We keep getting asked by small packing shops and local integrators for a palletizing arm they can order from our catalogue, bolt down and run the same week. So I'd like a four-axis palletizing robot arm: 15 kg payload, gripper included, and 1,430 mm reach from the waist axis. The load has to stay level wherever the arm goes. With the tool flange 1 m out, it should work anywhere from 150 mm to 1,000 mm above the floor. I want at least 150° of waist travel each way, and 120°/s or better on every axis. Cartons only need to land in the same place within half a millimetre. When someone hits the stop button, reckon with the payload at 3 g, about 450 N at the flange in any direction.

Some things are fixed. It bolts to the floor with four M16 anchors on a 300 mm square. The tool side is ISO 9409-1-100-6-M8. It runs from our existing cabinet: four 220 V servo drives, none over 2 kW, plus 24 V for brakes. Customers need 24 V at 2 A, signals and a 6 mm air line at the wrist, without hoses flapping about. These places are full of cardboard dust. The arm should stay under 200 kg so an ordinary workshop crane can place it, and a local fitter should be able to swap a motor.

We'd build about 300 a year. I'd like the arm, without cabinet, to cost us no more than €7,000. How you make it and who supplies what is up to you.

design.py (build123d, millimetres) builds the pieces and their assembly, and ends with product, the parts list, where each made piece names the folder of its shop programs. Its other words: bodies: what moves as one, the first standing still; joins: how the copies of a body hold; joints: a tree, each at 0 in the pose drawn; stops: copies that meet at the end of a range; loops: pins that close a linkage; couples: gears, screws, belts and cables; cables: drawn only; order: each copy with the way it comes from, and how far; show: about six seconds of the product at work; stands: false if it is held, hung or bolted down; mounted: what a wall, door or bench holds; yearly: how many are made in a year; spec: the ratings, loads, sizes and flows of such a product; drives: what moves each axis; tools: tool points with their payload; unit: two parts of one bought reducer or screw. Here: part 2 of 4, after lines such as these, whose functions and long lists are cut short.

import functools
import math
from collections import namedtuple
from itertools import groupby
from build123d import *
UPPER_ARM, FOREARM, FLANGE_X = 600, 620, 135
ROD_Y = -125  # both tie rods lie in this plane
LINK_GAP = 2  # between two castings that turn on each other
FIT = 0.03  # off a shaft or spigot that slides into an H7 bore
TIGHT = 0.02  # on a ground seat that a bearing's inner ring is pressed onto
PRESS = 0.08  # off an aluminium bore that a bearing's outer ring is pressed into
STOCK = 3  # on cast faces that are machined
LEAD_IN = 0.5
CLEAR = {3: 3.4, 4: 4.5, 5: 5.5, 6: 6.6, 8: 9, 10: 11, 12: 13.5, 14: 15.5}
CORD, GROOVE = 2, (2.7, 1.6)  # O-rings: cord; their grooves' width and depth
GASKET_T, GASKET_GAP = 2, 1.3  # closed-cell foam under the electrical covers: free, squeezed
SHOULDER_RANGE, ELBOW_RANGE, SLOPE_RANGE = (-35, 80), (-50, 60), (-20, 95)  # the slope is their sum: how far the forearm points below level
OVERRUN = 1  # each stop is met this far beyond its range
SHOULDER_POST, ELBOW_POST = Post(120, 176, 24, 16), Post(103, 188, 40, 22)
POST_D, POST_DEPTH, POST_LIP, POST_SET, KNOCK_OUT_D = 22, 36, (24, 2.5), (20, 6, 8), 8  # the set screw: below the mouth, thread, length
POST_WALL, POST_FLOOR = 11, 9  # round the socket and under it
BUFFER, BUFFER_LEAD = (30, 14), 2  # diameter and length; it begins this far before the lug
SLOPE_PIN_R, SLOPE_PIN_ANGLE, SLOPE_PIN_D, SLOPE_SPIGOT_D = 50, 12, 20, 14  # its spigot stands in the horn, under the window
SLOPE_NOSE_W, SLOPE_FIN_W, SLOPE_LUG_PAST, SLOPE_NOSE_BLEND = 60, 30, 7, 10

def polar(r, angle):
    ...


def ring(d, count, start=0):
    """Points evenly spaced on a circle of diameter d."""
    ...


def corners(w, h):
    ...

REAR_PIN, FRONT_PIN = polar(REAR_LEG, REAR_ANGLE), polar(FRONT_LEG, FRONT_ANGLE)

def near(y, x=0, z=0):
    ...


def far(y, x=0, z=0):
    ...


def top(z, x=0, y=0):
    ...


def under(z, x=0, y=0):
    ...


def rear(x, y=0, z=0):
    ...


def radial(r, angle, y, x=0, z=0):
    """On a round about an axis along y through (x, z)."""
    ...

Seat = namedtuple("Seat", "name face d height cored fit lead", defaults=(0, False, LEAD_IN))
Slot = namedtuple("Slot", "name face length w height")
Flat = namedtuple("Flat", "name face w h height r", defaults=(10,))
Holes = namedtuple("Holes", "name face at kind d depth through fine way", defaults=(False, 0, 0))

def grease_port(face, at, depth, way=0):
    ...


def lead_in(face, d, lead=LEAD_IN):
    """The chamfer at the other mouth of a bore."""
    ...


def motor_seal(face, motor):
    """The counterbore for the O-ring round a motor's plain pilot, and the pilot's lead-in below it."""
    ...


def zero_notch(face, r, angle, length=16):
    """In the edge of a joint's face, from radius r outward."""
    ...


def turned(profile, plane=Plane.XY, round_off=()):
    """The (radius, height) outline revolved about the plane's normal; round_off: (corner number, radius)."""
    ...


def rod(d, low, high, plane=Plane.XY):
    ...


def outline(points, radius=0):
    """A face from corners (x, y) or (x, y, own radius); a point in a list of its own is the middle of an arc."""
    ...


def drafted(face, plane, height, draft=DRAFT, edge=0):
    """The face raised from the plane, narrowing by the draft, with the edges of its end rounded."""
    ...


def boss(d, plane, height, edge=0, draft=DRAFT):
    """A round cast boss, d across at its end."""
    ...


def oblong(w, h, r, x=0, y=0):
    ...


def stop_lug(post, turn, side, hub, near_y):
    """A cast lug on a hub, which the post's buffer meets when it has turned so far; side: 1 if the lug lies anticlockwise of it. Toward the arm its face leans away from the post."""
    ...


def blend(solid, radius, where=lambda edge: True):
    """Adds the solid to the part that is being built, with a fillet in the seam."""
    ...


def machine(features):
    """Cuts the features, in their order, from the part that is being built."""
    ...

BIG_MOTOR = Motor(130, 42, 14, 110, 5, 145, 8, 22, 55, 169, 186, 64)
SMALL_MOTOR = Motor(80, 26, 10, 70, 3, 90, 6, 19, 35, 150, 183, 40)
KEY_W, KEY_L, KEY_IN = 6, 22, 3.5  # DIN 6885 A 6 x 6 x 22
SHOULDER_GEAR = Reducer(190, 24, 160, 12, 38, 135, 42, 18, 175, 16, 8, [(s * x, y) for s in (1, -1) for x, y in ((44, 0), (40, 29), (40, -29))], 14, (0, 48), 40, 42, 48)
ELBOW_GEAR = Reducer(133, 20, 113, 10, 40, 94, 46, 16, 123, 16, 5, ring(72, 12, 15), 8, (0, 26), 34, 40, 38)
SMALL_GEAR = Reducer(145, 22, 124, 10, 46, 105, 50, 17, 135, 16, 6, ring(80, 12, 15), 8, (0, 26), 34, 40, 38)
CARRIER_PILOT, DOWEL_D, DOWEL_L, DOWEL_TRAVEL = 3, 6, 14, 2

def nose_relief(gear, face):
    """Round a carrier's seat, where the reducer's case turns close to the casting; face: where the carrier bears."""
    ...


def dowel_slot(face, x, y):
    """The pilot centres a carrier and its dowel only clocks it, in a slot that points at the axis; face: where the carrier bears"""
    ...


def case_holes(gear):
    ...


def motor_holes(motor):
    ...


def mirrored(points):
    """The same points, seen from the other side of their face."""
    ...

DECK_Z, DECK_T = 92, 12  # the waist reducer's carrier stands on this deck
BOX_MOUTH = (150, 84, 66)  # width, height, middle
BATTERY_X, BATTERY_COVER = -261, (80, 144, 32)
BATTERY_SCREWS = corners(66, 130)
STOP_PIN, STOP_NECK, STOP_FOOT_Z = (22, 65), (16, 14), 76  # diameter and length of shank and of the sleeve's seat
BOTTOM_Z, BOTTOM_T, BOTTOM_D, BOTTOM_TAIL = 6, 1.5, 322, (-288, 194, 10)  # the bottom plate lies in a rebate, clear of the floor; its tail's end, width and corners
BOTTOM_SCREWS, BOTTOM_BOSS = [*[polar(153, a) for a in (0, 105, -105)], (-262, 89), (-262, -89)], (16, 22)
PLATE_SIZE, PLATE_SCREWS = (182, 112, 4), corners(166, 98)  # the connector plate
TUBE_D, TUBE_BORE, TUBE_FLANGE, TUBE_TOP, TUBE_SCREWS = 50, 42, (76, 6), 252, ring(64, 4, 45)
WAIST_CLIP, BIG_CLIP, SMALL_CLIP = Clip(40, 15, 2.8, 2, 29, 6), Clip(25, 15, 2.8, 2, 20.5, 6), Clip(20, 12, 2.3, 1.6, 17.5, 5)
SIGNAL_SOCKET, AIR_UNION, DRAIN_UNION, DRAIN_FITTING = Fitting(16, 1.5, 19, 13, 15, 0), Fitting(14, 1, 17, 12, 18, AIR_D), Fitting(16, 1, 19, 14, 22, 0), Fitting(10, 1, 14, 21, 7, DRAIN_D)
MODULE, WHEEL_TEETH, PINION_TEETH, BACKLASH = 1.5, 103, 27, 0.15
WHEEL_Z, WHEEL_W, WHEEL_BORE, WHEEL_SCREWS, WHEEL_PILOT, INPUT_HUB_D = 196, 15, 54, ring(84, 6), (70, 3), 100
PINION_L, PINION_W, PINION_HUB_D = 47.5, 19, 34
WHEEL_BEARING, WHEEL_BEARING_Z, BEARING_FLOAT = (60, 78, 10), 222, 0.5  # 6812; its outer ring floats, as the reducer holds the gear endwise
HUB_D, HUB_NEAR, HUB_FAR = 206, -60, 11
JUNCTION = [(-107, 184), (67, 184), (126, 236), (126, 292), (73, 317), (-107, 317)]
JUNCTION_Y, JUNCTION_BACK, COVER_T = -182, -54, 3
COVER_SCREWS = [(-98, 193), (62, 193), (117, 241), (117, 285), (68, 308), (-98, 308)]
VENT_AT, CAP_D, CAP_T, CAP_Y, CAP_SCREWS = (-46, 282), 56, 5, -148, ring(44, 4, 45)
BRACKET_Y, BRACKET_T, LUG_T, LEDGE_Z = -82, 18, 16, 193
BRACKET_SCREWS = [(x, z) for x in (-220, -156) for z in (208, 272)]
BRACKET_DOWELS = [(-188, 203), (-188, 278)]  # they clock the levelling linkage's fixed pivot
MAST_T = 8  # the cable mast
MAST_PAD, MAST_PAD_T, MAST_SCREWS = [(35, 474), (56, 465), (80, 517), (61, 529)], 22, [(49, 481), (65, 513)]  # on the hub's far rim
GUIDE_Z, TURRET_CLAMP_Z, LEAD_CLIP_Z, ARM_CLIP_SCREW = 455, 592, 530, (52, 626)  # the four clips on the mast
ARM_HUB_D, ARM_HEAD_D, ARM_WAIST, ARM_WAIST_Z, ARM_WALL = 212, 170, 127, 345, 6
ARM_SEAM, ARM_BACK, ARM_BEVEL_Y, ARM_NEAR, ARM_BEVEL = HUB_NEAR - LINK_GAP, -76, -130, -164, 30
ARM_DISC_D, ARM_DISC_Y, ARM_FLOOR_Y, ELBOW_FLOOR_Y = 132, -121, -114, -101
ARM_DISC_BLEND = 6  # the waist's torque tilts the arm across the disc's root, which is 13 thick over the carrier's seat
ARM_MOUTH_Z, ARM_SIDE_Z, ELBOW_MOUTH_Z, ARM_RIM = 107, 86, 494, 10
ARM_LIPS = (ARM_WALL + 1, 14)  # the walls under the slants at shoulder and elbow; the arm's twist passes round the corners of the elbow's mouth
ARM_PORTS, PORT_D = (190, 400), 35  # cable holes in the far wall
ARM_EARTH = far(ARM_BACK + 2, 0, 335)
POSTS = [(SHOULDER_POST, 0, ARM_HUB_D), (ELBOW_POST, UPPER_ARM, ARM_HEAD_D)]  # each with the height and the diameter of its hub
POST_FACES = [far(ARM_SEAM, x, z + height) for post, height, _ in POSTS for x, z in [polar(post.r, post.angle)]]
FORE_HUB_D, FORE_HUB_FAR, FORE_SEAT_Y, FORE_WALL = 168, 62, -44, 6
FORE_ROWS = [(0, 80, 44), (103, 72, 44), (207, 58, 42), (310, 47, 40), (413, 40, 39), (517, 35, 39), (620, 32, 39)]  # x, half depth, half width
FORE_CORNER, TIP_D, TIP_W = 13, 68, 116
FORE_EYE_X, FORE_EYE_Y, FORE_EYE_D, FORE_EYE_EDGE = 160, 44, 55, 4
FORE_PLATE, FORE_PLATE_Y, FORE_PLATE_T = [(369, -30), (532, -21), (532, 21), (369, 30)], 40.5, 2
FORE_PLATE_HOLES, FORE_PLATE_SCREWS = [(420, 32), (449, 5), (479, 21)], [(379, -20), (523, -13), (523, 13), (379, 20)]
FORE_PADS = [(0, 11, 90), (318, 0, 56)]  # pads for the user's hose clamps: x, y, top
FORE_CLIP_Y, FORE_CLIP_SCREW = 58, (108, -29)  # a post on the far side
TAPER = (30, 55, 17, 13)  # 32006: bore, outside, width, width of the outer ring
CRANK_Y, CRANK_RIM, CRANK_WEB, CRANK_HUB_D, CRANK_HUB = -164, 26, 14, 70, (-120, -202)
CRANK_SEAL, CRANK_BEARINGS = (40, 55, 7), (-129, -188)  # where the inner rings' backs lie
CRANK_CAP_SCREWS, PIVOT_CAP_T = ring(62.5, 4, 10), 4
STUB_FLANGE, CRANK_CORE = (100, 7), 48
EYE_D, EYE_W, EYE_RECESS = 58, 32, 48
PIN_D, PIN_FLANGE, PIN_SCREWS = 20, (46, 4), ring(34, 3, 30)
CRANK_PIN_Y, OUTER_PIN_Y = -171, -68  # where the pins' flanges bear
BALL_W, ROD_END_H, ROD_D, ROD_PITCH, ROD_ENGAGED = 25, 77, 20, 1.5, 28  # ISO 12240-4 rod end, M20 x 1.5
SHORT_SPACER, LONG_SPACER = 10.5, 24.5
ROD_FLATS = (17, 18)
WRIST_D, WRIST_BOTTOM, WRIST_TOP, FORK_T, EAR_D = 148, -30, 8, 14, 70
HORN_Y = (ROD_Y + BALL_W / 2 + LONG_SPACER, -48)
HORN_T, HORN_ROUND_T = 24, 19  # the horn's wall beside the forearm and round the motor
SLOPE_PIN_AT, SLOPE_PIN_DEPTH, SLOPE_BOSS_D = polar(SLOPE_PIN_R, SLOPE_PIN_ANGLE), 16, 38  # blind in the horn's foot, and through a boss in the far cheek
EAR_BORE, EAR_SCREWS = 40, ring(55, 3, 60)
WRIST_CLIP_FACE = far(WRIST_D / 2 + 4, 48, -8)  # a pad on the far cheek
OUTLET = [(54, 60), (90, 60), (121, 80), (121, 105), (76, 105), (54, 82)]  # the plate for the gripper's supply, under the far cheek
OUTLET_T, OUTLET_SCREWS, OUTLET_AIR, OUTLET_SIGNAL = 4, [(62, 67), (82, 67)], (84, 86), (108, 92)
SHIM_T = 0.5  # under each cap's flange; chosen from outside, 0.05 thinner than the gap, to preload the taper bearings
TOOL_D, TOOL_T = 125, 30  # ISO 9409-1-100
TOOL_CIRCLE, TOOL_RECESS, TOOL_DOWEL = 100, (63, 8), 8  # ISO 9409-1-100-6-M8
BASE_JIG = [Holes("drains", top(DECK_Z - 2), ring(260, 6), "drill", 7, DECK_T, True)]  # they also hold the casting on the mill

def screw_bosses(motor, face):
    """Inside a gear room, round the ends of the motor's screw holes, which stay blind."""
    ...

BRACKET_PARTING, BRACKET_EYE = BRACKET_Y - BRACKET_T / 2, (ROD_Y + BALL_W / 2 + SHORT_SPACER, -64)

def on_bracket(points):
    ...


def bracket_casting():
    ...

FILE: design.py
def pin_seat(face, deep, through):
    """The recess, bore and threads for a rod pin; face: where its flange bears."""
    return [Seat("pin recess", face, EYE_RECESS, deep), Holes("pin bore", face, [(0, 0)], "ream", PIN_D, through + STOCK, True), Holes("pin screws", face, PIN_SCREWS, "tap", 4, 10)]


BRACKET_FEATURES = [
    Flat("foot", far(BRACKET_Y, *on_bracket([(-180, 238)])[0]), 150, 150, STOCK, 25),
    *pin_seat(far(OUTER_PIN_Y), BRACKET_EYE[1] - OUTER_PIN_Y, OUTER_PIN_Y - BRACKET_EYE[0]),
    Holes("screw holes", far(BRACKET_Y), mirrored(on_bracket(BRACKET_SCREWS)), "drill", CLEAR[10], BRACKET_T, True),
    Holes("dowels", far(BRACKET_Y), mirrored(on_bracket(BRACKET_DOWELS)), "ream", DOWEL_D, DOWEL_L / 2 + 0.5),
    Seat("spacer face", near(BRACKET_EYE[0]), EYE_D + 4, STOCK),
    *[Seat("screw spot face", near(BRACKET_Y - BRACKET_T + 1.5, x, z), 20, 2.5) for x, z in on_bracket(BRACKET_SCREWS)],
]


def make_rod_bracket():
    with BuildPart() as part:
        add(bracket_casting())
        machine(BRACKET_FEATURES)
    return part.part


def arm_outline(inset=0):
    """Both hubs, and the hollow flanks between them."""
    r0, r1, w = ARM_HUB_D / 2 - inset, ARM_HEAD_D / 2 - inset, ARM_WAIST / 2 - inset
    a, b = polar(r0, 13), polar(r1, -9)
    a, b = Vector(*a), Vector(b[0], UPPER_ARM + b[1])
    with BuildSketch(mode=Mode.PRIVATE) as sketch:
        with BuildLine():
            flank = Spline(a, (w + 13, 170), (w, ARM_WAIST_Z), b, tangents=[polar(1, 103), polar(1, 81)])
            mirror(flank, Plane.YZ)
            ThreePointArc(a, (0, -r0), (-a.X, a.Y))
            ThreePointArc(b, (0, UPPER_ARM + r1), (-b.X, b.Y))
        make_face()
    return sketch.sketch.face()


def arm_body(wall=0):
    """The arm's beam: flat far side, drafted flanks, bevels with blended edges, flat near side."""
    bevel = ARM_BEVEL_Y + wall / 3
    rows = [*([(ARM_BACK - wall, 3), (ARM_BACK - wall - 1, 1)] if wall else []), (ARM_BACK - 1.5 * wall, 0), (bevel + 6, 1.2), (bevel, 2.2), (bevel - 5, 4.6), (ARM_NEAR + wall + 3, ARM_BEVEL - 3 - wall / 2), (ARM_NEAR + wall + 0.7, ARM_BEVEL - wall / 2), (ARM_NEAR + wall, ARM_BEVEL + 3 - wall / 2)]
    return Solid.make_loft([arm_outline(wall + inset).outer_wire().moved(near(y).location) for y, inset in rows], ruled=True)


def arm_slants(walls=(0, 0)):
    """What the two slanted cuts take from the near side."""
    shoulder = outline([(-117, -120), [(-135, 0)], (ARM_NEAR - 4, ARM_MOUTH_Z + 18), (-200, ARM_MOUTH_Z + 18), (-200, -120)])
    elbow = outline([(ARM_NEAR - 4, ELBOW_MOUTH_Z - 10), (-200, ELBOW_MOUTH_Z - 10), (-200, 700), (-104, 700), (-110, 590), [(-129, 527)]])
    return [drafted(face, Plane.YZ.offset(-150), 300, 0).moved(Pos(0, wall, way * wall)) for face, way, wall in zip((shoulder, elbow), (0.3, -0.8), walls)]


def post_ear(post, hub):
    """The buttress behind a hub that holds a post's socket, from the far side"""
    r, root = POST_D / 2 + POST_WALL, 0.38 * hub
    x, y = polar(r, 60)
    half = y + (post.r + x - root) * math.tan(math.radians(30))
    return outline([(root, -half), (post.r + x, -y), [(post.r + r, 0)], (post.r + x, y), (root, half)]).rotate(Axis.Z, -post.angle)


@functools.cache
def arm_skin():
    with BuildPart() as part:
        add(arm_body())
        add(arm_slants(), mode=Mode.SUBTRACT)
        add(boss(ARM_HUB_D - 2, far(ARM_BACK - 1), ARM_SEAM - ARM_BACK + 1 + STOCK))
        add(boss(ARM_HEAD_D - 2, far(ARM_BACK - 1, 0, UPPER_ARM), ARM_SEAM - ARM_BACK + 1 + STOCK))
        for post, z, hub in POSTS:
            ear = post_ear(post, hub)
            add([drafted(ear, far(ARM_BACK, 0, z), ARM_SEAM - ARM_BACK + STOCK), drafted(ear, far(ARM_BACK, 0, z), ARM_SEAM - ARM_BACK - POST_DEPTH - POST_FLOOR, edge=6)])
        add(boss(20, ARM_EARTH.offset(-3), 3 + STOCK, draft=5))
    return part.part


SHOULDER_OUT_Y, ELBOW_OUT_Y = HUB_NEAR - SHOULDER_GEAR.face, FORE_SEAT_Y - ELBOW_GEAR.face
CLAMP_PAD, CLAMP_PAD_Z, CLAMP_PAD_Y = (64, 26), 525, -107


@functools.cache
def arm_rooms():
    """The hollow with its two mouths, and the cups that hide the reducers."""
    r0, r1 = ARM_HUB_D / 2 - ARM_RIM, ARM_HEAD_D / 2 - ARM_RIM
    disc, high = ARM_DISC_D / 2, ARM_FLOOR_Y - ARM_DISC_Y + STOCK
    with BuildPart() as hollow:
        add(arm_body(ARM_WALL) & drafted(oblong(300, 470, 0, 0, 295), near(0), 200, 0))
        add(arm_slants(ARM_LIPS), mode=Mode.SUBTRACT)
        add(rod(ARM_HUB_D, 0, -ARM_NEAR, near(0)) - drafted(oblong(ARM_HUB_D, 60, 0, 0, ARM_SIDE_Z + 30), near(ARM_FLOOR_Y), 70, 0), mode=Mode.SUBTRACT)  # the shoulder pocket's floor and side walls
        add(rod(ARM_HEAD_D, 0, -ELBOW_FLOOR_Y, near(0, 0, UPPER_ARM)), mode=Mode.SUBTRACT)
        add(drafted(outline([(*polar(r0, 10), 0), (38, ARM_MOUTH_Z, 16), (-38, ARM_MOUTH_Z, 16), (*polar(r0, 170), 0), [(0, -r0)]]), near(ARM_FLOOR_Y), 70, 0))
        a, b = polar(r1, -10)
        add(drafted(outline([(a, UPPER_ARM + b, 0), [(0, UPPER_ARM + r1)], (-a, UPPER_ARM + b, 0), (-49, ELBOW_MOUTH_Z, 14), (49, ELBOW_MOUTH_Z, 14)]), near(ELBOW_FLOOR_Y + 1), 80, 0))
        add(turned([(0, -1), (disc + 12, -1), (disc + 12, 0), (disc + 1.5, 0), (disc, high), (0, high)], near(ARM_FLOOR_Y), [(3, ARM_DISC_BLEND)]), mode=Mode.SUBTRACT)
        add(boss(STUB_FLANGE[0] + 2, near(ELBOW_FLOOR_Y + 2, 0, UPPER_ARM), 2 + STOCK, draft=8), mode=Mode.SUBTRACT)
        add(drafted(oblong(*CLAMP_PAD, 4), near(ARM_BACK, 0, CLAMP_PAD_Z), ARM_BACK - CLAMP_PAD_Y, 0), mode=Mode.SUBTRACT)
        add([rod(PORT_D, -2, 12, near(ARM_BACK, 0, z)) for z in ARM_PORTS])
    cups = []
    for gear, z, out, clear in ((SHOULDER_GEAR, 0, SHOULDER_OUT_Y, 97), (ELBOW_GEAR, UPPER_ARM, ELBOW_OUT_Y, 75)):
        floor, mouth, seat = CARRIER_PILOT, ARM_SEAM + STOCK - out, gear.carrier / 2 - 2 * STOCK
        cups.append(turned([(0, floor), (seat, floor), (seat + STOCK, floor + STOCK), (clear, floor + STOCK), (clear + 1, mouth), (0, mouth)], far(out, 0, z), [(3, 3)]))
    return hollow.part, *cups


@functools.cache
def arm_casting():
    with BuildPart() as part:
        add(arm_skin())
        for room in arm_rooms():
            add(room, mode=Mode.SUBTRACT)
    return part.part


STUB_PILOT, STUB_PILOT_L = 30, 10
ARM_PORT = grease_port(near(ARM_DISC_Y), (0, 0), SHOULDER_OUT_Y - ARM_DISC_Y)
ARM_JIG = [Holes("shoulder drains", near(ARM_FLOOR_Y), [(0, 90), (0, -90)], "drill", 5, 19, True), Holes("elbow drains", near(ELBOW_FLOOR_Y + 1, 0, UPPER_ARM), ring(139, 2), "drill", 5, 17, True)]
POST_SET_SCREWS = [Holes("post's set screw", radial(post.r + POST_D / 2 + POST_WALL, post.angle, ARM_SEAM - POST_SET[0], 0, z), [(0, 0)], "tap", POST_SET[1], POST_WALL + 1, True) for post, z, _ in POSTS]
ARM_FEATURES = [
    Seat("shoulder rim", far(ARM_SEAM), ARM_HUB_D + 4, STOCK, 190),
    Seat("elbow rim", far(ARM_SEAM, 0, UPPER_ARM), ARM_HEAD_D + 4, STOCK, 146),
    *[Seat("post's face", face, 110, STOCK) for face in POST_FACES],
    Seat("earth face", ARM_EARTH, 24, STOCK),
    nose_relief(SHOULDER_GEAR, far(SHOULDER_OUT_Y)),
    nose_relief(ELBOW_GEAR, far(ELBOW_OUT_Y, 0, UPPER_ARM)),
    *[zero_notch(far(ARM_SEAM, 0, z), d / 2 - 13, -135) for d, z in ((ARM_HUB_D, 0), (ARM_HEAD_D, UPPER_ARM))],
    *[Holes("post's socket", face, [(0, 0)], "socket", POST_D, POST_DEPTH) for face in POST_FACES],
    *[Holes("knock-out hole", face.offset(-POST_DEPTH), [(0, 0)], "drill", KNOCK_OUT_D, POST_FLOOR, True) for face in POST_FACES],
    *POST_SET_SCREWS,
    Holes("earth screw", ARM_EARTH, [(0, 0)], "tap", 5, ARM_WALL + 2, True),
    Seat("shoulder carrier seat", far(SHOULDER_OUT_Y), SHOULDER_GEAR.carrier, CARRIER_PILOT, 0, True),
    Seat("elbow carrier seat", far(ELBOW_OUT_Y, 0, UPPER_ARM), ELBOW_GEAR.carrier, CARRIER_PILOT, 0, True),
    Holes("shoulder screws", far(SHOULDER_OUT_Y), mirrored(SHOULDER_GEAR.outputs), "drill", CLEAR[14], SHOULDER_OUT_Y - ARM_DISC_Y + STOCK, True),
    Holes("elbow screws", far(ELBOW_OUT_Y, 0, UPPER_ARM), mirrored(ELBOW_GEAR.outputs), "drill", CLEAR[8], ELBOW_OUT_Y - ELBOW_FLOOR_Y + STOCK, True),
    dowel_slot(far(SHOULDER_OUT_Y), *mirrored([SHOULDER_GEAR.dowel])[0]),
    dowel_slot(far(ELBOW_OUT_Y, 0, UPPER_ARM), *mirrored([ELBOW_GEAR.dowel])[0]),
    Seat("stub shaft pilot", far(ELBOW_FLOOR_Y - STOCK - 1, 0, UPPER_ARM), STUB_PILOT, ELBOW_OUT_Y - ELBOW_FLOOR_Y + STOCK + 1, 0, True),
    Seat("shoulder screw face", near(ARM_DISC_Y), ARM_DISC_D + 4, STOCK),
    Seat("stub shaft face", near(ELBOW_FLOOR_Y, 0, UPPER_ARM), STUB_FLANGE[0] + 5, STOCK),
    lead_in(near(ELBOW_FLOOR_Y, 0, UPPER_ARM), STUB_PILOT),
    ARM_PORT,
    Holes("threads for the user's hose clamp", near(CLAMP_PAD_Y, 0, CLAMP_PAD_Z), [(-18, 0), (0, 0), (18, 0)], "tap", 5, 8),
]


def make_upper_arm():
    with BuildPart() as part:
        add(arm_casting())
        machine(ARM_JIG + ARM_FEATURES)
    return part.part


def forearm_beam(wall=0):
    """Lofted through rounded sections whose top and bottom lean away from the parting."""
    sections = []
    for x, h, w in FORE_ROWS:
        h, w = h - wall, w - wall
        lean = w * math.tan(math.radians(2))
        r = FORE_CORNER - wall + (h - 30) / 8
        sections.append(outline([(0, h, 0), (-w, h - lean), (-w, lean - h), (0, -h, 0), (w, lean - h), (w, h - lean)], r).outer_wire().moved(Plane.YZ.offset(x).location))
    return Solid.make_loft(sections)


MOTOR3_Y = FORE_SEAT_Y + ELBOW_GEAR.motor
FORE_WINDOW, TIP_CORE = outline([(394, -22), (508, -15), (508, 15), (394, 22)], 10), 47


def slope_lugs():
    """The nose and the fin on the tip, which the wrist's pin meets when the forearm slopes too far up or down"""
    face, tip = SLOPE_PIN_D / 2, SLOPE_PIN_R + SLOPE_LUG_PAST
    nose = outline([(8, 2, 0), (TIP_D / 2, 2, 0), (TIP_D / 2, -face, SLOPE_NOSE_BLEND), (tip, -face), (tip - 5, -24), (8, -32, 0)], 3).rotate(Axis.Z, SLOPE_PIN_ANGLE + SLOPE_RANGE[0] - OVERRUN)
    fin = outline([(26, face, 0), (tip, face), (tip + 2, 22, 10), (46, 56, 0), (26, 18, 0)], 3).rotate(Axis.Z, SLOPE_PIN_ANGLE + SLOPE_RANGE[1] + OVERRUN)
    return [lug.moved(Pos(FOREARM)) for lug in (nose, fin)]


def forearm_eye(reach):
    """The round opening through both walls, with its rounded mouths."""
    r, y = FORE_EYE_D / 2, FORE_EYE_Y
    half = [(r, y - FORE_EYE_EDGE), (r + FORE_EYE_EDGE, y), (r + FORE_EYE_EDGE, reach), (0, reach)]
    return turned([*mirrored(half[::-1]), *half], far(0, FORE_EYE_X), [(3, 4), (4, 4)])


@functools.cache
def forearm_skin():
    r = FORE_HUB_D / 2
    with BuildPart() as part:
        add(forearm_beam())
        blend(turned([(0, HUB_NEAR - STOCK), (r - 0.2, HUB_NEAR - STOCK), (r + 1.5, 0), (r, FORE_HUB_FAR), (0, FORE_HUB_FAR)], far(0), [(3, 3)]), 6)
        for side in (near, far):
            add(boss(TIP_D - 1, side(0, FOREARM), TIP_W / 2 + STOCK))
            add(drafted(outline(FORE_PLATE, 3), side(0), FORE_PLATE_Y + 2, 0) & drafted(oblong(900, 200, 0, 300), side(0).offset(FORE_PLATE_Y - 5), 10, 0))
        for x, y, z in FORE_PADS:
            blend(drafted(oblong(34, 34, 4), top(z - 14, x, y), 14, 0), 2)
        blend(boss(16, far(FORE_CLIP_Y - 18, *FORE_CLIP_SCREW), 18, draft=3), 2)
        for turn, side in ((ELBOW_RANGE[0] - OVERRUN, -1), (ELBOW_RANGE[1] + OVERRUN, 1)):  # the elbow's stops, both on the solid hub
            add(stop_lug(ELBOW_POST, turn, side, FORE_HUB_D, FORE_SEAT_Y))
        for lug, width in zip(slope_lugs(), (SLOPE_NOSE_W, SLOPE_FIN_W)):
            add([drafted(lug, near(0), way * width / 2, 1) for way in (1, -1)])
    return part.part

@functools.cache
def forearm_rooms():
    """The beam's hollow with its openings, the hub's bore and the tip's bore."""
    with BuildPart() as hollow:
        add(forearm_beam(FORE_WALL))
        add([rod(FORE_HUB_D + 4, -70, 70, far(0)), rod(TIP_D + 4, -70, 70, far(0, FOREARM))], mode=Mode.SUBTRACT)
        add(forearm_eye(50))
        add(drafted(FORE_WINDOW, near(50), 100, 0))
    r, seat = FORE_HUB_D / 2, ELBOW_GEAR.spigot / 2 - STOCK
    hub = turned([(0, HUB_NEAR - STOCK), (seat, HUB_NEAR - STOCK), (seat, MOTOR3_Y - 12), (SMALL_MOTOR.pilot / 2 - STOCK, MOTOR3_Y - 12),
                  (SMALL_MOTOR.pilot / 2 - STOCK, MOTOR3_Y + STOCK), (r - 8, MOTOR3_Y + STOCK), (r - 7, FORE_HUB_FAR), (0, FORE_HUB_FAR)], far(0), [(2, 3), (5, 5)]) - screw_bosses(SMALL_MOTOR, far(MOTOR3_Y))
    return hollow.part, hub, rod(TIP_CORE, -TIP_W / 2 - STOCK, TIP_W / 2 + STOCK, far(0, FOREARM))


@functools.cache
def forearm_casting():
    with BuildPart() as part:
        add(forearm_skin())
        for room in forearm_rooms():
            add(room, mode=Mode.SUBTRACT)
    return part.part


WRIST_BEARING_Y = TIP_W / 2 - 8  # where the inner rings' backs lie


def forearm_side(side):
    return [Seat("tip face", side(0, FOREARM).offset(TIP_W / 2), TIP_D + 4, STOCK, TIP_CORE),
            Seat("wrist bearing seat", side(0, FOREARM).offset(WRIST_BEARING_Y - TAPER[2]), TAPER[1] - PRESS, TIP_W / 2 - WRIST_BEARING_Y + TAPER[2], TIP_CORE, True),
            Flat("plate face", side(0, 450).offset(FORE_PLATE_Y), 184, 76, STOCK),
            Holes("plate screws", side(0).offset(FORE_PLATE_Y), FORE_PLATE_SCREWS, "tap", 4, FORE_WALL + 3, True)]


FOREARM_JIG = [Holes("cable tie holes", side(0).offset(44), [(104, 0), (556, 12), (556, -12)], "drill", 4, 14, True) for side in (near, far)]
ELBOW_PORT = grease_port(radial(FORE_HUB_D / 2 + 1, 205, -22), (0, 0), 32)
FOREARM_FEATURES = [
    Seat("collar", near(HUB_NEAR), FORE_HUB_D + 4, STOCK, ELBOW_GEAR.spigot - 2 * STOCK),
    Seat("reducer face", near(FORE_SEAT_Y), ELBOW_GEAR.d + 3, FORE_SEAT_Y - HUB_NEAR, ELBOW_GEAR.spigot - 2 * STOCK),
    Seat("reducer bore", near(FORE_SEAT_Y + 12), ELBOW_GEAR.spigot, 12, ELBOW_GEAR.spigot - 2 * STOCK, True),
    zero_notch(near(HUB_NEAR), FORE_HUB_D / 2 - 8, 135, 12),
    Seat("motor pilot", near(MOTOR3_Y + STOCK + 1), SMALL_MOTOR.pilot, STOCK + 13, SMALL_MOTOR.pilot - 2 * STOCK, True),
    Holes("reducer screws", near(FORE_SEAT_Y), case_holes(ELBOW_GEAR), "tap", ELBOW_GEAR.screw, 13),
    *forearm_side(near),
    Seat("motor face", far(MOTOR3_Y), 116, STOCK, SMALL_MOTOR.pilot - 2 * STOCK),
    *motor_seal(far(MOTOR3_Y), SMALL_MOTOR),
    Holes("motor screws", far(MOTOR3_Y), motor_holes(SMALL_MOTOR), "tap", 6, 11),
    Holes("cable clip thread", far(FORE_CLIP_Y), mirrored([FORE_CLIP_SCREW]), "tap", 6, 11),
    *forearm_side(far),
    *[Holes("threads for the user's hose clamp", top(z, x, y), [(-10, 0), (10, 0)], "tap", 5, 8) for x, y, z in FORE_PADS],
    ELBOW_PORT,
]


def make_forearm():
    with BuildPart() as part:
        add(forearm_casting())
        machine(FOREARM_JIG + FOREARM_FEATURES)
    return part.part


CRANK_OUTLINE = [(-229, 143), [(-80, 132)], (112, 189), (147, 147), [(80, 76)], (30, -12), (-22, -24), [(-117, 53)], (-238, 89)]
CRANK_PANELS = [[(-180, 124), [(-110, 118)], (-39, 122), (-26, 48), (-46, 24), [(-115, 66)], (-186, 96)], [(-13, 126), [(36, 139)], (81, 156), (96, 124), [(65, 83)], (37, 41), (2, 51)]]
CRANK_WINDOWS = [[(-158, 108), [(-110, 105)], (-52, 106), (-41, 53), (-50, 40), [(-108, 76)], (-161, 99)], [(6, 112), [(38, 122)], (72, 135), (81, 122), [(59, 90)], (35, 58), (16, 64)]]


@functools.cache
def crank_casting():
    with BuildPart() as part:
        for side, flip in ((near, lambda f: f), (far, lambda f: f.mirror(Plane.XZ))):
            add(drafted(flip(outline(CRANK_OUTLINE, 4)), side(CRANK_Y), CRANK_RIM / 2, 3, 2))
            for panel, window in zip(CRANK_PANELS, CRANK_WINDOWS):
                add(drafted(flip(outline(panel, 5)), side(CRANK_Y).offset(CRANK_RIM / 2), -(CRANK_RIM - CRANK_WEB) / 2, 8, 2.5), mode=Mode.SUBTRACT)
                add(drafted(flip(outline(window, 4)), side(CRANK_Y).offset(CRANK_WEB / 2), -CRANK_WEB / 2, 5), mode=Mode.SUBTRACT)
        for x, z in (REAR_PIN, FRONT_PIN):
            add(boss(EYE_D + 0.2, near(CRANK_Y, x, z), EYE_W / 2, 2))
            add(boss(EYE_D, far(CRANK_Y, x, z), EYE_W / 2 + STOCK, 2))
        add(boss(CRANK_HUB_D, near(CRANK_Y), CRANK_Y - CRANK_HUB[1] + STOCK))
        add(boss(CRANK_HUB_D - 0.1, far(CRANK_Y), CRANK_HUB[0] - CRANK_Y + STOCK))
        add(crank_core(), mode=Mode.SUBTRACT)
    return part.part


def crank_core():
    return rod(CRANK_CORE, CRANK_HUB[1] - STOCK, CRANK_HUB[0] + STOCK, far(0))


CRANK_JIG = [Holes("threads for the user's hose clamp", near(CRANK_Y - CRANK_RIM / 2), [(-22, 95), (-18, 74)], "tap", 5, CRANK_RIM, True),
             Holes("tooling holes", near(CRANK_Y - CRANK_WEB / 2), [(-172, 107), (83, 134)], "drill", 3.5, CRANK_WEB, True)]
CRANK_FEATURES = [
    Seat("cap face", near(CRANK_HUB[1]), CRANK_HUB_D + 4, STOCK, CRANK_CORE),
    Seat("outer bearing seat", near(CRANK_BEARINGS[1] + TAPER[2]), TAPER[1] - PRESS, CRANK_BEARINGS[1] + TAPER[2] - CRANK_HUB[1], CRANK_CORE, True),
    Holes("cap screws", near(CRANK_HUB[1]), CRANK_CAP_SCREWS, "tap", 3, 8),
    *[f for x, z in (REAR_PIN, FRONT_PIN) for f in pin_seat(near(CRANK_PIN_Y, x, z), CRANK_PIN_Y - CRANK_Y + EYE_W / 2, CRANK_Y + EYE_W / 2 - CRANK_PIN_Y)],
    Seat("seal face", far(CRANK_HUB[0]), CRANK_HUB_D + 4, STOCK, CRANK_CORE),
    Seat("inner bearing seat", far(CRANK_BEARINGS[0] - TAPER[2]), TAPER[1] - PRESS, CRANK_HUB[0] - CRANK_BEARINGS[0] + TAPER[2], CRANK_CORE, True),
    *[Seat("spacer face", far(CRANK_Y + EYE_W / 2, x, z), EYE_D + 4, STOCK) for x, z in (REAR_PIN, FRONT_PIN)],
]


def make_bell_crank():
    with BuildPart() as part:
        add(crank_casting())
        machine(CRANK_JIG + CRANK_FEATURES)
    return part.part


MOTOR4_Z = WRIST_BOTTOM + SMALL_GEAR.motor
FORK_Y = WRIST_D / 2 - FORK_T
HORN = [(0, WRIST_BOTTOM - STOCK), (230, WRIST_BOTTOM - STOCK), (230, WRIST_TOP), (214, WRIST_TOP), [(177, 66)], (154, 160), (100, 160), [(61, 89)], (0, 34)]
HORN_WINDOW = [(121, 140, 5), [(88, 83)], (42, 38, 10), (54, 20, 10), (168, 20, 14), [(141, 82)]]
FAR_CHEEK = [(0, WRIST_BOTTOM - STOCK), (230, WRIST_BOTTOM - STOCK), (230, WRIST_TOP), (120, WRIST_TOP, 60), (0, 34)]


@functools.cache
def wrist_casting():
    r, low = WRIST_D / 2, WRIST_BOTTOM - STOCK
    with BuildPart() as part:
        with BuildSketch(top(low)):  # the fork's wall runs round the drive
            add(outline([(0, -r), (FLANGE_X, -r), [(FLANGE_X + r, 0)], (FLANGE_X, r), (0, r), (0, FORK_Y), (FLANGE_X, FORK_Y), [(FLANGE_X + FORK_Y, 0)], (FLANGE_X, -FORK_Y), (0, -FORK_Y)]))
        extrude(amount=240)
        inner, side = r - HORN_ROUND_T, HORN_T - r
        start, run_out, back = [(FLANGE_X + x, y) for x, y in (polar(inner, -62), polar(r - 1, -22), polar(r - 1, -62))]  # the horn is thicker than the far cheek, and thins out round the motor
        lining = outline([(0, side), (FLANGE_X - math.sqrt(inner ** 2 - side ** 2), side), [(FLANGE_X, -inner)], start, run_out, [back], (FLANGE_X, 1 - r), (0, 1 - r)])
        round_tip = [rod(TIP_D + 2 * LINK_GAP, 0, r, near(0)), drafted(outline([(-1, -40), (28, -40), (8, 50), (-1, 50)]), near(0), r, 0)]
        add(drafted(lining, top(low), 240, 0) - round_tip)
        add(rod(WRIST_D - 0.2, low, WRIST_TOP, top(0, FLANGE_X)))
        add(drafted(outline(HORN), near(0), r + 1, 1) + drafted(outline(FAR_CHEEK).mirror(Plane.XZ), far(0), r + 1, 1), mode=Mode.INTERSECT)
        add(drafted(outline(HORN_WINDOW).mirror(Plane.XZ), far(-r - 1), r - 20, 2), mode=Mode.SUBTRACT)
        add(drafted(oblong(82, 82, 12), top(WRIST_TOP - 2, FLANGE_X), MOTOR4_Z - WRIST_TOP + 2 + STOCK, 5))
        for side in (near, far):
            add(boss(EAR_D, side(0).offset(FORK_Y), FORK_T + STOCK))
        add(drafted(oblong(16, 34, 4, 0, -7), WRIST_CLIP_FACE.offset(-6), 6, 3))
        add(boss(SLOPE_BOSS_D, far(FORK_Y, *SLOPE_PIN_AT), WRIST_CLIP_FACE.origin.Y - FORK_Y) - rod(EAR_D + 6, 0, r + 10, far(0)))
        add(boss(EYE_D, near(HORN_Y[1], *FRONT_PIN), HORN_Y[1] - HORN_Y[0] + STOCK, 2))
        add(wrist_room(), mode=Mode.SUBTRACT)
    return part.part


def wrist_room():
    seat, pilot = SMALL_GEAR.spigot / 2 - STOCK, SMALL_MOTOR.pilot / 2 - STOCK
    return turned([(0, WRIST_BOTTOM - STOCK), (seat, WRIST_BOTTOM - STOCK), (seat, MOTOR4_Z - 12), (pilot, MOTOR4_Z - 12), (pilot, MOTOR4_Z + STOCK), (0, MOTOR4_Z + STOCK)], top(0, FLANGE_X), [(2, 3)]) - screw_bosses(SMALL_MOTOR, top(MOTOR4_Z, FLANGE_X))


def wrist_side(side):
    face = side(0).offset(WRIST_D / 2 + 0.5)
    return [Seat("cap face", face, EAR_D + 4, STOCK), Seat("cap bore", face.offset(-FORK_T - 1.5), EAR_BORE, FORK_T + 1.5, 0, True), Holes("cap screws", face, EAR_SCREWS, "tap", 4, 9)]


WRIST_PORT = grease_port(top(WRIST_TOP, FLANGE_X), (50, 0), 10)
WRIST_JIG = [Holes("tooling holes", near(-WRIST_D / 2), [(40, 50), (152, 92)], "drill", 4, 32, True),
             Holes("cable clip thread", WRIST_CLIP_FACE, [(0, 0)], "tap", SMALL_CLIP.screw, 10), WRIST_PORT]
SLOPE_PIN_FACE = far(WRIST_CLIP_FACE.origin.Y, *SLOPE_PIN_AT)
SLOPE_PIN_FOOT = far(HORN_T - WRIST_D / 2 - SLOPE_PIN_DEPTH, *SLOPE_PIN_AT)
SLOPE_PIN_HOLES = [Holes("slope pin", SLOPE_PIN_FACE, [(0, 0)], "ream", SLOPE_PIN_D, SLOPE_PIN_FACE.origin.Y - FORK_Y, True),
                   Holes("slope pin's spigot", SLOPE_PIN_FOOT.offset(SLOPE_PIN_DEPTH), [(0, 0)], "socket", SLOPE_SPIGOT_D, SLOPE_PIN_DEPTH)]
SLOPE_SET_SCREW = Holes("slope pin's set screw", radial(SLOPE_BOSS_D / 2, 90, FORK_Y + 9, *SLOPE_PIN_AT), [(0, 0)], "tap", POST_SET[1], (SLOPE_BOSS_D - SLOPE_PIN_D) / 2 + 1, True)
WRIST_MOTOR_FACE = Seat("motor face", top(MOTOR4_Z, FLANGE_X), 109, STOCK)
WRIST_FEATURES = [
    Seat("reducer face", under(WRIST_BOTTOM, FLANGE_X), WRIST_D + 4, STOCK, SMALL_GEAR.spigot - 2 * STOCK),
    Flat("fork's underside", under(WRIST_BOTTOM, 85), 110, WRIST_D + 24, STOCK),
    Seat("reducer bore", under(WRIST_BOTTOM + 12, FLANGE_X), SMALL_GEAR.spigot, 12, SMALL_GEAR.spigot - 2 * STOCK, True),
    Holes("reducer screws", under(WRIST_BOTTOM, FLANGE_X), case_holes(SMALL_GEAR), "tap", 6, 16),
    Holes("outlet plate screws", under(WRIST_BOTTOM), mirrored(OUTLET_SCREWS), "tap", 5, 10),
    zero_notch(under(WRIST_BOTTOM, FLANGE_X), WRIST_D / 2 - 4, -90, 8),
    WRIST_MOTOR_FACE,
    Seat("motor pilot", under(MOTOR4_Z + STOCK + 1, FLANGE_X), SMALL_MOTOR.pilot, STOCK + 13, SMALL_MOTOR.pilot - 2 * STOCK, True),
    *motor_seal(top(MOTOR4_Z, FLANGE_X), SMALL_MOTOR),
    Holes("motor screws", top(MOTOR4_Z, FLANGE_X), motor_holes(SMALL_MOTOR), "tap", 6, 11),
    *wrist_side(near),
    Seat("spacer face", near(HORN_Y[0], *FRONT_PIN), EYE_D + 4, STOCK),
    *wrist_side(far),
    *pin_seat(far(OUTER_PIN_Y, *FRONT_PIN), HORN_Y[1] - OUTER_PIN_Y, OUTER_PIN_Y - HORN_Y[0]),
]


def make_wrist_body():
    with BuildPart() as part:
        add(wrist_casting())
        machine([*WRIST_JIG, *WRIST_FEATURES, *SLOPE_PIN_HOLES, SLOPE_SET_SCREW])
    return part.part


# ================================================================ turned pieces
# Each has an outside profile and, if it is hollow, an inside profile, as (radius, z) from its lower end up.
def lathe_part(outside, inside=()):
    low, high = outside[0][1], outside[-1][1]
    with BuildPart(mode=Mode.PRIVATE) as part:
        add(turned([(0, low), *outside, (0, high)]))
        for bore in inside:
            add(turned([(0, bore[0][1]), *bore, (0, bore[-1][1])]), mode=Mode.SUBTRACT)
    return part.part


def steps(*lengths, start=0, edge=LEAD_IN, hollow=False):
    """A stepped profile from (diameter, length) pairs, with every outside corner broken by edge."""
    points, z, way = [], start, 1 if hollow else -1
    for k, (d, length) in enumerate(lengths):
        r = d / 2
        for at, toward, other in ((z, 1, k - 1), (z + length, -1, k + 1)):
            step = (lengths[other][0] - d) * way if 0 <= other < len(lengths) else math.inf
            e = min(edge, step / 2)
            corner = [(r + way * e, at), (r, at + toward * e)][::toward] if step > 0 else [(r, at)]
            points += [p for p in corner if not points or math.dist(p, points[-1]) > 1e-6]
        z += length
    return points


def groove(d, z):
    """For an O-ring on a shaft or tube."""
    return rod(d + 1, z - GROOVE[0] / 2, z + GROOVE[0] / 2) - rod(d - 2 * GROOVE[1], z - GROOVE[0] / 2, z + GROOVE[0] / 2)


TUBE_Z = DECK_Z - DECK_T
TUBE_GROOVE = (TUBE_D, DECK_T / 2)  # its O-ring shuts the gear room off in the deck's bore
TUBE_OUTSIDE = steps((TUBE_FLANGE[0], TUBE_FLANGE[1]), (TUBE_D - FIT, TUBE_TOP - TUBE_Z), start=-TUBE_FLANGE[1], edge=1)
TUBE_INSIDE = [steps((TUBE_BORE, TUBE_TOP - TUBE_Z + TUBE_FLANGE[1]), start=-TUBE_FLANGE[1], edge=1.5, hollow=True)]
TUBE_HOLES = [Holes("screw holes", under(-TUBE_FLANGE[1]), TUBE_SCREWS, "drill", CLEAR[5], TUBE_FLANGE[1], True)]


def make_cable_tube():
    with BuildPart() as part:
        add(lathe_part(TUBE_OUTSIDE, TUBE_INSIDE))
        add(groove(*TUBE_GROOVE), mode=Mode.SUBTRACT)
        machine(TUBE_HOLES)
    return part.part


def gear_outline(teeth):
    """Involute teeth, 20 degrees, one of them on +x."""
    pitch, angle = MODULE * teeth / 2, math.radians(20)
    base, tip, root = pitch * math.cos(angle), pitch + MODULE, pitch - 1.25 * MODULE
    involute = lambda a: math.tan(a) - a
    half = lambda r: math.degrees((math.pi * MODULE - BACKLASH) / 4 / pitch + involute(angle) - involute(math.acos(min(base / r, 1))))
    foot = max(base, root + 0.3 * MODULE)
    heel, gap = half(foot) + math.degrees(0.15 * MODULE / root), 360 / teeth
    with BuildLine(mode=Mode.PRIVATE) as tooth:
        for s in (1, -1):
            Line(polar(root, s * heel), polar(foot, s * half(foot)))
            ThreePointArc(*[polar(r, s * half(r)) for r in (foot, pitch, tip)])
        ThreePointArc(polar(tip, -half(tip)), (tip, 0), polar(tip, half(tip)))
        Line(polar(root, heel), polar(root, gap - heel))
    face = Face(Wire([edge.rotate(Axis.Z, k * gap) for k in range(teeth) for edge in tooth.edges()]))
    return face if face.normal_at().Z > 0 else -face


# The teeth stay as hobbed and hardened, with backlash to suit; a gear maker would grind their flanks
WHEEL_SHOULDER, WHEEL_SEAT = WHEEL_BEARING_Z - WHEEL_Z, WHEEL_BEARING[0] + TIGHT
WHEEL_D, PINION_D = MODULE * (WHEEL_TEETH + 2), MODULE * (PINION_TEETH + 2)
WHEEL_HUB_D = WHEEL_BEARING[0] + 6
WHEEL_OUTSIDE = steps((WHEEL_D, WHEEL_W), (WHEEL_HUB_D, WHEEL_SHOULDER - WHEEL_W), (WHEEL_SEAT, WHEEL_BEARING[2]))
WHEEL_OUTSIDE[4:5] = [(WHEEL_HUB_D / 2 + 1, WHEEL_W), (WHEEL_HUB_D / 2, WHEEL_W + 1)]  # no sharp corner for the quench
WHEEL_INSIDE = [steps((WHEEL_PILOT[0], WHEEL_PILOT[1] + 1), (WHEEL_BORE, WHEEL_SHOULDER + WHEEL_BEARING[2] - WHEEL_PILOT[1] - 1), hollow=True)]
WHEEL_INSIDE[0][2:3] = [(WHEEL_PILOT[0] / 2, WHEEL_PILOT[1]), (WHEEL_PILOT[0] / 2 - 1, WHEEL_PILOT[1] + 1)]
WHEEL_HOLES = [Holes("screw holes", top(WHEEL_W), WHEEL_SCREWS, "drill", CLEAR[6], WHEEL_W, True)]


def cut_teeth(teeth, d, width):
    add(rod(d + 2, 0, width) - drafted(gear_outline(teeth), top(0), width, 0), mode=Mode.SUBTRACT)


def make_centre_gear():
    with BuildPart() as part:
        add(lathe_part(WHEEL_OUTSIDE, WHEEL_INSIDE))
        cut_teeth(WHEEL_TEETH, WHEEL_D, WHEEL_W)
        machine(WHEEL_HOLES)
    return part.part


KEYWAY_TO = 2.8  # over the bore
PINION_OUTSIDE = steps((PINION_D, PINION_W), (PINION_HUB_D, PINION_L - PINION_W))
PINION_INSIDE = [steps((BIG_MOTOR.shaft, PINION_L), hollow=True)]


def keyway(shaft, low, high):
    return drafted(oblong(shaft / 2 + KEYWAY_TO, KEY_W, 0, (shaft / 2 + KEYWAY_TO) / 2), top(low), high - low, 0)


def make_waist_pinion():
    with BuildPart() as part:
        add(lathe_part(PINION_OUTSIDE, PINION_INSIDE))
        cut_teeth(PINION_TEETH, PINION_D, PINION_W)
        add(keyway(BIG_MOTOR.shaft, 0, PINION_L), mode=Mode.SUBTRACT)
    return part.part


END_WASHER = (26, 5)
WASHER_OUTSIDE, WASHER_INSIDE = steps(END_WASHER), [[(CLEAR[6] / 2, 0), (CLEAR[6] / 2, END_WASHER[1])]]


def make_end_washer():
    with BuildPart() as part:
        add(lathe_part(WASHER_OUTSIDE, WASHER_INSIDE))
    return part.part


STUB_SHOULDER, STUB_NUT_Z = (ELBOW_FLOOR_Y - y for y in CRANK_BEARINGS)
STUB_THREAD = (TAPER[0], 1.5, 10)  # for lock nut KM 6 and tab washer MB 6: diameter, pitch, length
RELIEF = (2.4, 3)  # a thread's relief: off the diameter, width
STUB_JOURNAL, STUB_END = TAPER[0] - 0.01, STUB_NUT_Z + STUB_THREAD[2]  # g6: the crank slides on by hand, and the nut preloads its bearings
STUB_OUTSIDE = steps((STUB_PILOT - FIT, STUB_PILOT_L), STUB_FLANGE, (CRANK_SEAL[0], STUB_SHOULDER - STUB_FLANGE[1]), (STUB_JOURNAL, STUB_END - STUB_SHOULDER), start=-STUB_PILOT_L, edge=1)
STUB_INSIDE = [[(5, -STUB_PILOT_L), (5, 45)]]  # the grease way
STUB_GROOVE = (STUB_PILOT, -STUB_PILOT_L / 2)
STUB_SLOT = Slot("slot for the tab washer", Plane((TAPER[0] / 2 - 3, 0, STUB_NUT_Z), (0, 0, 1), (1, 0, 0)), STUB_THREAD[2] + 4, 6, 3)
STUB_PORT = grease_port(top(STUB_END), (0, 0), 10, 54)  # the elbow's grease comes out here, under the crank's cap
STUB_HOLES = [Holes("screw holes", top(STUB_FLANGE[1]), ELBOW_GEAR.outputs, "drill", CLEAR[8], STUB_FLANGE[1], True), STUB_PORT]


def relief(d, z):
    return rod(d + 1, z, z + RELIEF[1]) - rod(d - RELIEF[0], z, z + RELIEF[1])


def make_stub_shaft():
    with BuildPart() as part:
        add(lathe_part(STUB_OUTSIDE, STUB_INSIDE))
        add([relief(TAPER[0], STUB_NUT_Z - RELIEF[1]), groove(*STUB_GROOVE)], mode=Mode.SUBTRACT)
        machine([STUB_SLOT, *STUB_HOLES])
    return part.part


CRANK_CAP_OUTSIDE = steps((TAPER[1] - 0.1, 3), (CRANK_HUB_D, PIVOT_CAP_T), start=-3)
CRANK_CAP_HOLES = [Holes("screw holes", top(PIVOT_CAP_T), CRANK_CAP_SCREWS, "drill", CLEAR[3], PIVOT_CAP_T, True)]


def make_crank_cap():
    with BuildPart() as part:
        add(lathe_part(CRANK_CAP_OUTSIDE))
        machine(CRANK_CAP_HOLES)
    return part.part


EAR_Y, WRIST_SHAFT_L = WRIST_D / 2 + 0.5, 140
CAP_SEAT_Y = EAR_Y + SHIM_T
CAP_SPIGOT = CAP_SEAT_Y - WRIST_BEARING_Y  # it bears on the inner ring
WRIST_CAP_OUTSIDE = steps((EAR_BORE - FIT, CAP_SPIGOT), (EAR_D, PIVOT_CAP_T), start=-CAP_SPIGOT)
WRIST_CAP_INSIDE = [[(TAPER[0] / 2 + LEAD_IN, -CAP_SPIGOT), (TAPER[0] / 2, LEAD_IN - CAP_SPIGOT), (TAPER[0] / 2, WRIST_SHAFT_L / 2 + 0.5 - CAP_SEAT_Y)]]
WRIST_CAP_HOLES = [Holes("screw holes", top(PIVOT_CAP_T), EAR_SCREWS, "sunk", 4, PIVOT_CAP_T, True)]


def make_wrist_cap():
    with BuildPart() as part:
        add(lathe_part(WRIST_CAP_OUTSIDE, WRIST_CAP_INSIDE))
        machine(WRIST_CAP_HOLES)
    return part.part


WRIST_SHAFT_OUTSIDE = steps((TAPER[0] - FIT / 2, WRIST_SHAFT_L), start=-WRIST_SHAFT_L / 2, edge=1)


def make_wrist_shaft():
    with BuildPart() as part:
        add(lathe_part(WRIST_SHAFT_OUTSIDE))
    return part.part


# A pin's origin is on the face of its flange that bears; it ends just inside the ball, so that the washer clamps.
CRANK_PIN_L, OUTER_PIN_L = (abs(ROD_Y - y) + BALL_W / 2 - 0.5 for y in (CRANK_PIN_Y, OUTER_PIN_Y))
PIN_HOLES = [Holes("screw holes", top(PIN_FLANGE[1]), PIN_SCREWS, "drill", CLEAR[4], PIN_FLANGE[1], True)]


def pin_outside(length):
    return steps((PIN_D - FIT, length), PIN_FLANGE, start=-length)


def pin_thread(length):
    return Holes("end screw", under(-length), [(0, 0)], "tap", 6, 12)


def rod_pin(length):
    with BuildPart() as part:
        add(lathe_part(pin_outside(length)))
        machine([pin_thread(length), *PIN_HOLES])
    return part.part


def make_crank_pin():
    return rod_pin(CRANK_PIN_L)


def make_outer_pin():
    return rod_pin(OUTER_PIN_L)


def spacer_profiles(length):
    """Wide on the boss, and no wider than the ball's flat at the other end."""
    return steps((50, length - 3), (24.5, 3)), [steps((PIN_D + 0.2, length), hollow=True, edge=0.3)]


def make_short_spacer():
    with BuildPart() as part:
        add(lathe_part(*spacer_profiles(SHORT_SPACER)))
    return part.part


def make_long_spacer():
    with BuildPart() as part:
        add(lathe_part(*spacer_profiles(LONG_SPACER)))
    return part.part


STOP_PIN_OUTSIDE = steps((STOP_PIN[0] - FIT, STOP_PIN[1]), STOP_NECK, edge=1)


def make_stop_pin():
    with BuildPart() as part:
        add(lathe_part(STOP_PIN_OUTSIDE))
    return part.part


def post_outside(post):
    """Its origin lies in the socket's mouth; its lip keeps the buffer on."""
    return steps((POST_D - FIT, POST_DEPTH + post.lever - BUFFER_LEAD + BUFFER[1]), POST_LIP, start=-POST_DEPTH)


def make_shoulder_post():
    with BuildPart() as part:
        add(lathe_part(post_outside(SHOULDER_POST)))
    return part.part


def make_elbow_post():
    with BuildPart() as part:
        add(lathe_part(post_outside(ELBOW_POST)))
    return part.part


SLOPE_PIN_L = SLOPE_PIN_FACE.origin.Y - SLOPE_PIN_FOOT.origin.Y - 1
SLOPE_SPIGOT_L, SLOPE_CONE_L = SLOPE_PIN_DEPTH + 2, 5  # the cone spares the spigot a notch, and leads the pin into the far cheek
SLOPE_PIN_OUTSIDE = steps((SLOPE_SPIGOT_D - FIT, SLOPE_SPIGOT_L), (SLOPE_PIN_D - FIT, SLOPE_PIN_L - SLOPE_SPIGOT_L))
SLOPE_PIN_OUTSIDE[3:5] = [((SLOPE_PIN_D - FIT) / 2, SLOPE_SPIGOT_L + SLOPE_CONE_L)]
SLOPE_PIN_THREAD = Holes("puller's thread", top(SLOPE_PIN_L), [(0, 0)], "tap", 6, 8)


def make_slope_pin():
    with BuildPart() as part:
        add(lathe_part(SLOPE_PIN_OUTSIDE))
        machine([SLOPE_PIN_THREAD])
    return part.part


ROD_THREAD_L = 44  # right-hand at +z, left-hand at -z
ROD_FEATURES = [Flat("spanner flat", Plane((s * ROD_FLATS[0] / 2, 0, 0), (0, 0, 1), (s, 0, 0)), ROD_FLATS[1], 2 * ROD_D, 2, 6) for s in (1, -1)]


def rod_half(centres):
    return centres / 2 - ROD_END_H + ROD_ENGAGED


def tie_rod(centres):
    half = rod_half(centres)
    with BuildPart() as part:
        add(lathe_part(steps((ROD_D, 2 * half), start=-half, edge=1.2)))
        add([relief(ROD_D, half - ROD_THREAD_L - RELIEF[1]), relief(ROD_D, ROD_THREAD_L - half)], mode=Mode.SUBTRACT)
        machine(ROD_FEATURES)
    return part.part


def make_rear_rod():
    return tie_rod(UPPER_ARM)


def make_top_rod():
    return tie_rod(FOREARM)


# The tool flange has its origin on the reducer's carrier, and its tool face at +z.
TOOL_FACE = TOOL_T - CARRIER_PILOT
TOOL_OUTSIDE = steps((TOOL_D, TOOL_T), start=-CARRIER_PILOT, edge=1)
TOOL_INSIDE = [[(SMALL_GEAR.carrier / 2 + LEAD_IN, -CARRIER_PILOT), (SMALL_GEAR.carrier / 2, LEAD_IN - CARRIER_PILOT), (SMALL_GEAR.carrier / 2, 0)],
               [(TOOL_RECESS[0] / 2, TOOL_FACE - TOOL_RECESS[1]), (TOOL_RECESS[0] / 2, TOOL_FACE - LEAD_IN), (TOOL_RECESS[0] / 2 + LEAD_IN, TOOL_FACE)]]
TOOL_SCREW_Z = 13
TOOL_HOLES = [Holes("carrier screws", top(TOOL_FACE), SMALL_GEAR.outputs, "drill", CLEAR[8], TOOL_FACE, True),
              Holes("carrier screws' heads", top(TOOL_FACE), SMALL_GEAR.outputs, "counterbore", 14, TOOL_FACE - TOOL_SCREW_Z),
              Holes("tool threads", top(TOOL_FACE), ring(TOOL_CIRCLE, 6, 30), "tap", 8, 14),
              Holes("tool dowel", top(TOOL_FACE), [(TOOL_CIRCLE / 2, 0)], "ream", TOOL_DOWEL, 10),
              Holes("grease way", under(0), [(0, 0)], "drill", 10, 12)]
TOOL_SLOT = dowel_slot(under(0), *mirrored([SMALL_GEAR.dowel])[0])
TOOL_NOTCH = zero_notch(under(-CARRIER_PILOT), TOOL_D / 2 - 4, 90, 8)
TOOL_PORT = grease_port(rear(-TOOL_D / 2, 0, 7), (0, 0), 10, TOOL_D / 2)  # in its edge, so that the gripper can stay on


def make_tool_flange():
    with BuildPart() as part:
        add(lathe_part(TOOL_OUTSIDE, TOOL_INSIDE))
        machine([TOOL_NOTCH, TOOL_SLOT, *TOOL_HOLES, TOOL_PORT])
    return part.part


# ================================================================ milled and laser-cut pieces
BATTERY_COVER_R, BATTERY_ROOM = 5, (70, 120, 8)
BATTERY_COVER_FEATURES = [Flat("room for the board", under(BATTERY_COVER[2] - 3), *BATTERY_ROOM[:2], BATTERY_COVER[2] - 3, BATTERY_ROOM[2]),
                          Holes("screw holes", under(0), BATTERY_SCREWS, "drill", CLEAR[4], BATTERY_COVER[2], True)]


def make_battery_cover():
    with BuildPart() as part:
        with BuildSketch():
            RectangleRounded(*BATTERY_COVER[:2], BATTERY_COVER_R)
        extrude(amount=BATTERY_COVER[2])
        machine(BATTERY_COVER_FEATURES)
    return part.part


# A blank: its outline with its windows, its cut holes as (x, y, diameter), its thickness, and the holes that are drilled and tapped afterwards as (x, y, thread, fine pitch).
Blank = namedtuple("Blank", "face holes thickness tapped", defaults=((),))


def framed(outside, window):
    return Face(outside.outer_wire(), [window.outer_wire()])


def thread_for(fitting, at):
    return (*at, fitting.thread, fitting.pitch)


# The power socket is a rectangular bulkhead housing of size 10 B; the encoders' is an MS 3102 box socket of shell 24
POWER_AT, POWER_FLANGE, POWER_SCREWS, POWER_WINDOW, POWER_BACK = (-48, 0), (43, 93, 4), corners(32, 83), (35, 65), 14
ENCODER_AT, ENCODER_FLANGE, ENCODER_SCREWS, ENCODER_HOLE, ENCODER_BACK = (45, 12), (44.5, 44.5, 3), corners(34.9, 34.9), 35, 20
SIGNAL_AT, AIR_AT, DRAIN_AT = (-2, 24), (-2, -4), (48, -28)

BAR_AT, BAR_SIZE, BAR_SCREWS, BAR_PORTS = (0, -30), (46, 10, 8), [(-18, 0), (18, 0)], (-10.5, -3.5, 3.5, 10.5)  # the earth bar, on the plate's bare inside


def round_about(at, points):
    return [(at[0] + x, at[1] + y) for x, y in points]


PLATE_OUTLINE, PLATE_HOLES = oblong(*PLATE_SIZE[:2], 6), [(*p, CLEAR[5]) for p in PLATE_SCREWS]
CONNECTOR_PLATE = Blank(framed(PLATE_OUTLINE, oblong(*POWER_WINDOW, 2, *POWER_AT)), [*PLATE_HOLES, (*ENCODER_AT, ENCODER_HOLE)], PLATE_SIZE[2],
                        [*[(*p, 4, 0) for p in round_about(POWER_AT, POWER_SCREWS) + round_about(BAR_AT, BAR_SCREWS)], *[(*p, 3, 0) for p in round_about(ENCODER_AT, ENCODER_SCREWS)],
                         thread_for(SIGNAL_SOCKET, SIGNAL_AT), thread_for(AIR_UNION, AIR_AT), thread_for(DRAIN_UNION, DRAIN_AT)])
OUTLET_PLATE = Blank(outline(OUTLET, 4), [(*p, CLEAR[5]) for p in OUTLET_SCREWS], OUTLET_T, [thread_for(AIR_UNION, OUTLET_AIR), thread_for(SIGNAL_SOCKET, OUTLET_SIGNAL)])
BOTTOM_END, BOTTOM_SIDE = BOTTOM_TAIL[0], BOTTOM_TAIL[1] / 2
BOTTOM_NECK = -math.sqrt(BOTTOM_D ** 2 / 4 - BOTTOM_SIDE ** 2)
BOTTOM_PLATE = Blank(outline([(BOTTOM_END, -BOTTOM_SIDE, BOTTOM_TAIL[2]), (BOTTOM_NECK, -BOTTOM_SIDE), [(BOTTOM_D / 2, 0)], (BOTTOM_NECK, BOTTOM_SIDE), (BOTTOM_END, BOTTOM_SIDE, BOTTOM_TAIL[2])], 2),
                     [*[(*p, CLEAR[5]) for p in BOTTOM_SCREWS], (*BASE_JIG[0].at[0], BASE_JIG[0].d)], BOTTOM_T)  # its last hole lets the deck's drains out
MAST_CLIP_SCREWS = [*[(WAIST_CLIP.reach, z) for z in (GUIDE_Z, LEAD_CLIP_Z, TURRET_CLAMP_Z)], ARM_CLIP_SCREW]
CABLE_MAST = Blank(outline([(20, 445), (45, 445), (78, 505), (78, 530), (62, 636), (20, 636)], 5), [(*p, CLEAR[8]) for p in MAST_SCREWS], MAST_T, [(*p, BIG_CLIP.screw, 0) for p in MAST_CLIP_SCREWS])
COVER_HOLES = [(*p, CLEAR[5]) for p in COVER_SCREWS]
TURRET_COVER = Blank(outline(JUNCTION, 4), [*COVER_HOLES, (*VENT_AT, CLEAR[8])], COVER_T)
CABLE_CAP = Blank(Face(Wire.make_circle(CAP_D / 2)), [(*p, CLEAR[4]) for p in CAP_SCREWS], CAP_T)
PLATE_GASKET = Blank(framed(PLATE_OUTLINE, oblong(BOX_MOUTH[0], BOX_MOUTH[1] + 6, 6)), PLATE_HOLES, GASKET_T)
COVER_GASKET = Blank(framed(TURRET_COVER.face, Face(outline(JUNCTION, 22).outer_wire().offset_2d(-17))), COVER_HOLES, GASKET_T)
CAP_GASKET = Blank(CABLE_CAP.face, [*CABLE_CAP.holes, (0, 0, 28)], GASKET_T)
BATTERY_GASKET = Blank(framed(oblong(*BATTERY_COVER[:2], BATTERY_COVER_R), oblong(*BATTERY_ROOM)), [(*p, CLEAR[4]) for p in BATTERY_SCREWS], GASKET_T)
WRIST_SHIM = Blank(Face(Wire.make_circle(EAR_D / 2)), [*[(*p, CLEAR[4]) for p in EAR_SCREWS], (0, 0, EAR_BORE + 0.5)], SHIM_T)
FOREARM_PLATE = Blank(outline(FORE_PLATE, 2), [*[(*p, CLEAR[4]) for p in FORE_PLATE_SCREWS], *[(x, 0, d) for x, d in FORE_PLATE_HOLES]], FORE_PLATE_T)
CELL_AT, HOLDER_PEGS = (-14, 16), [(6, -2.75), (-6, -49.23)]  # AA holder Keystone 2460
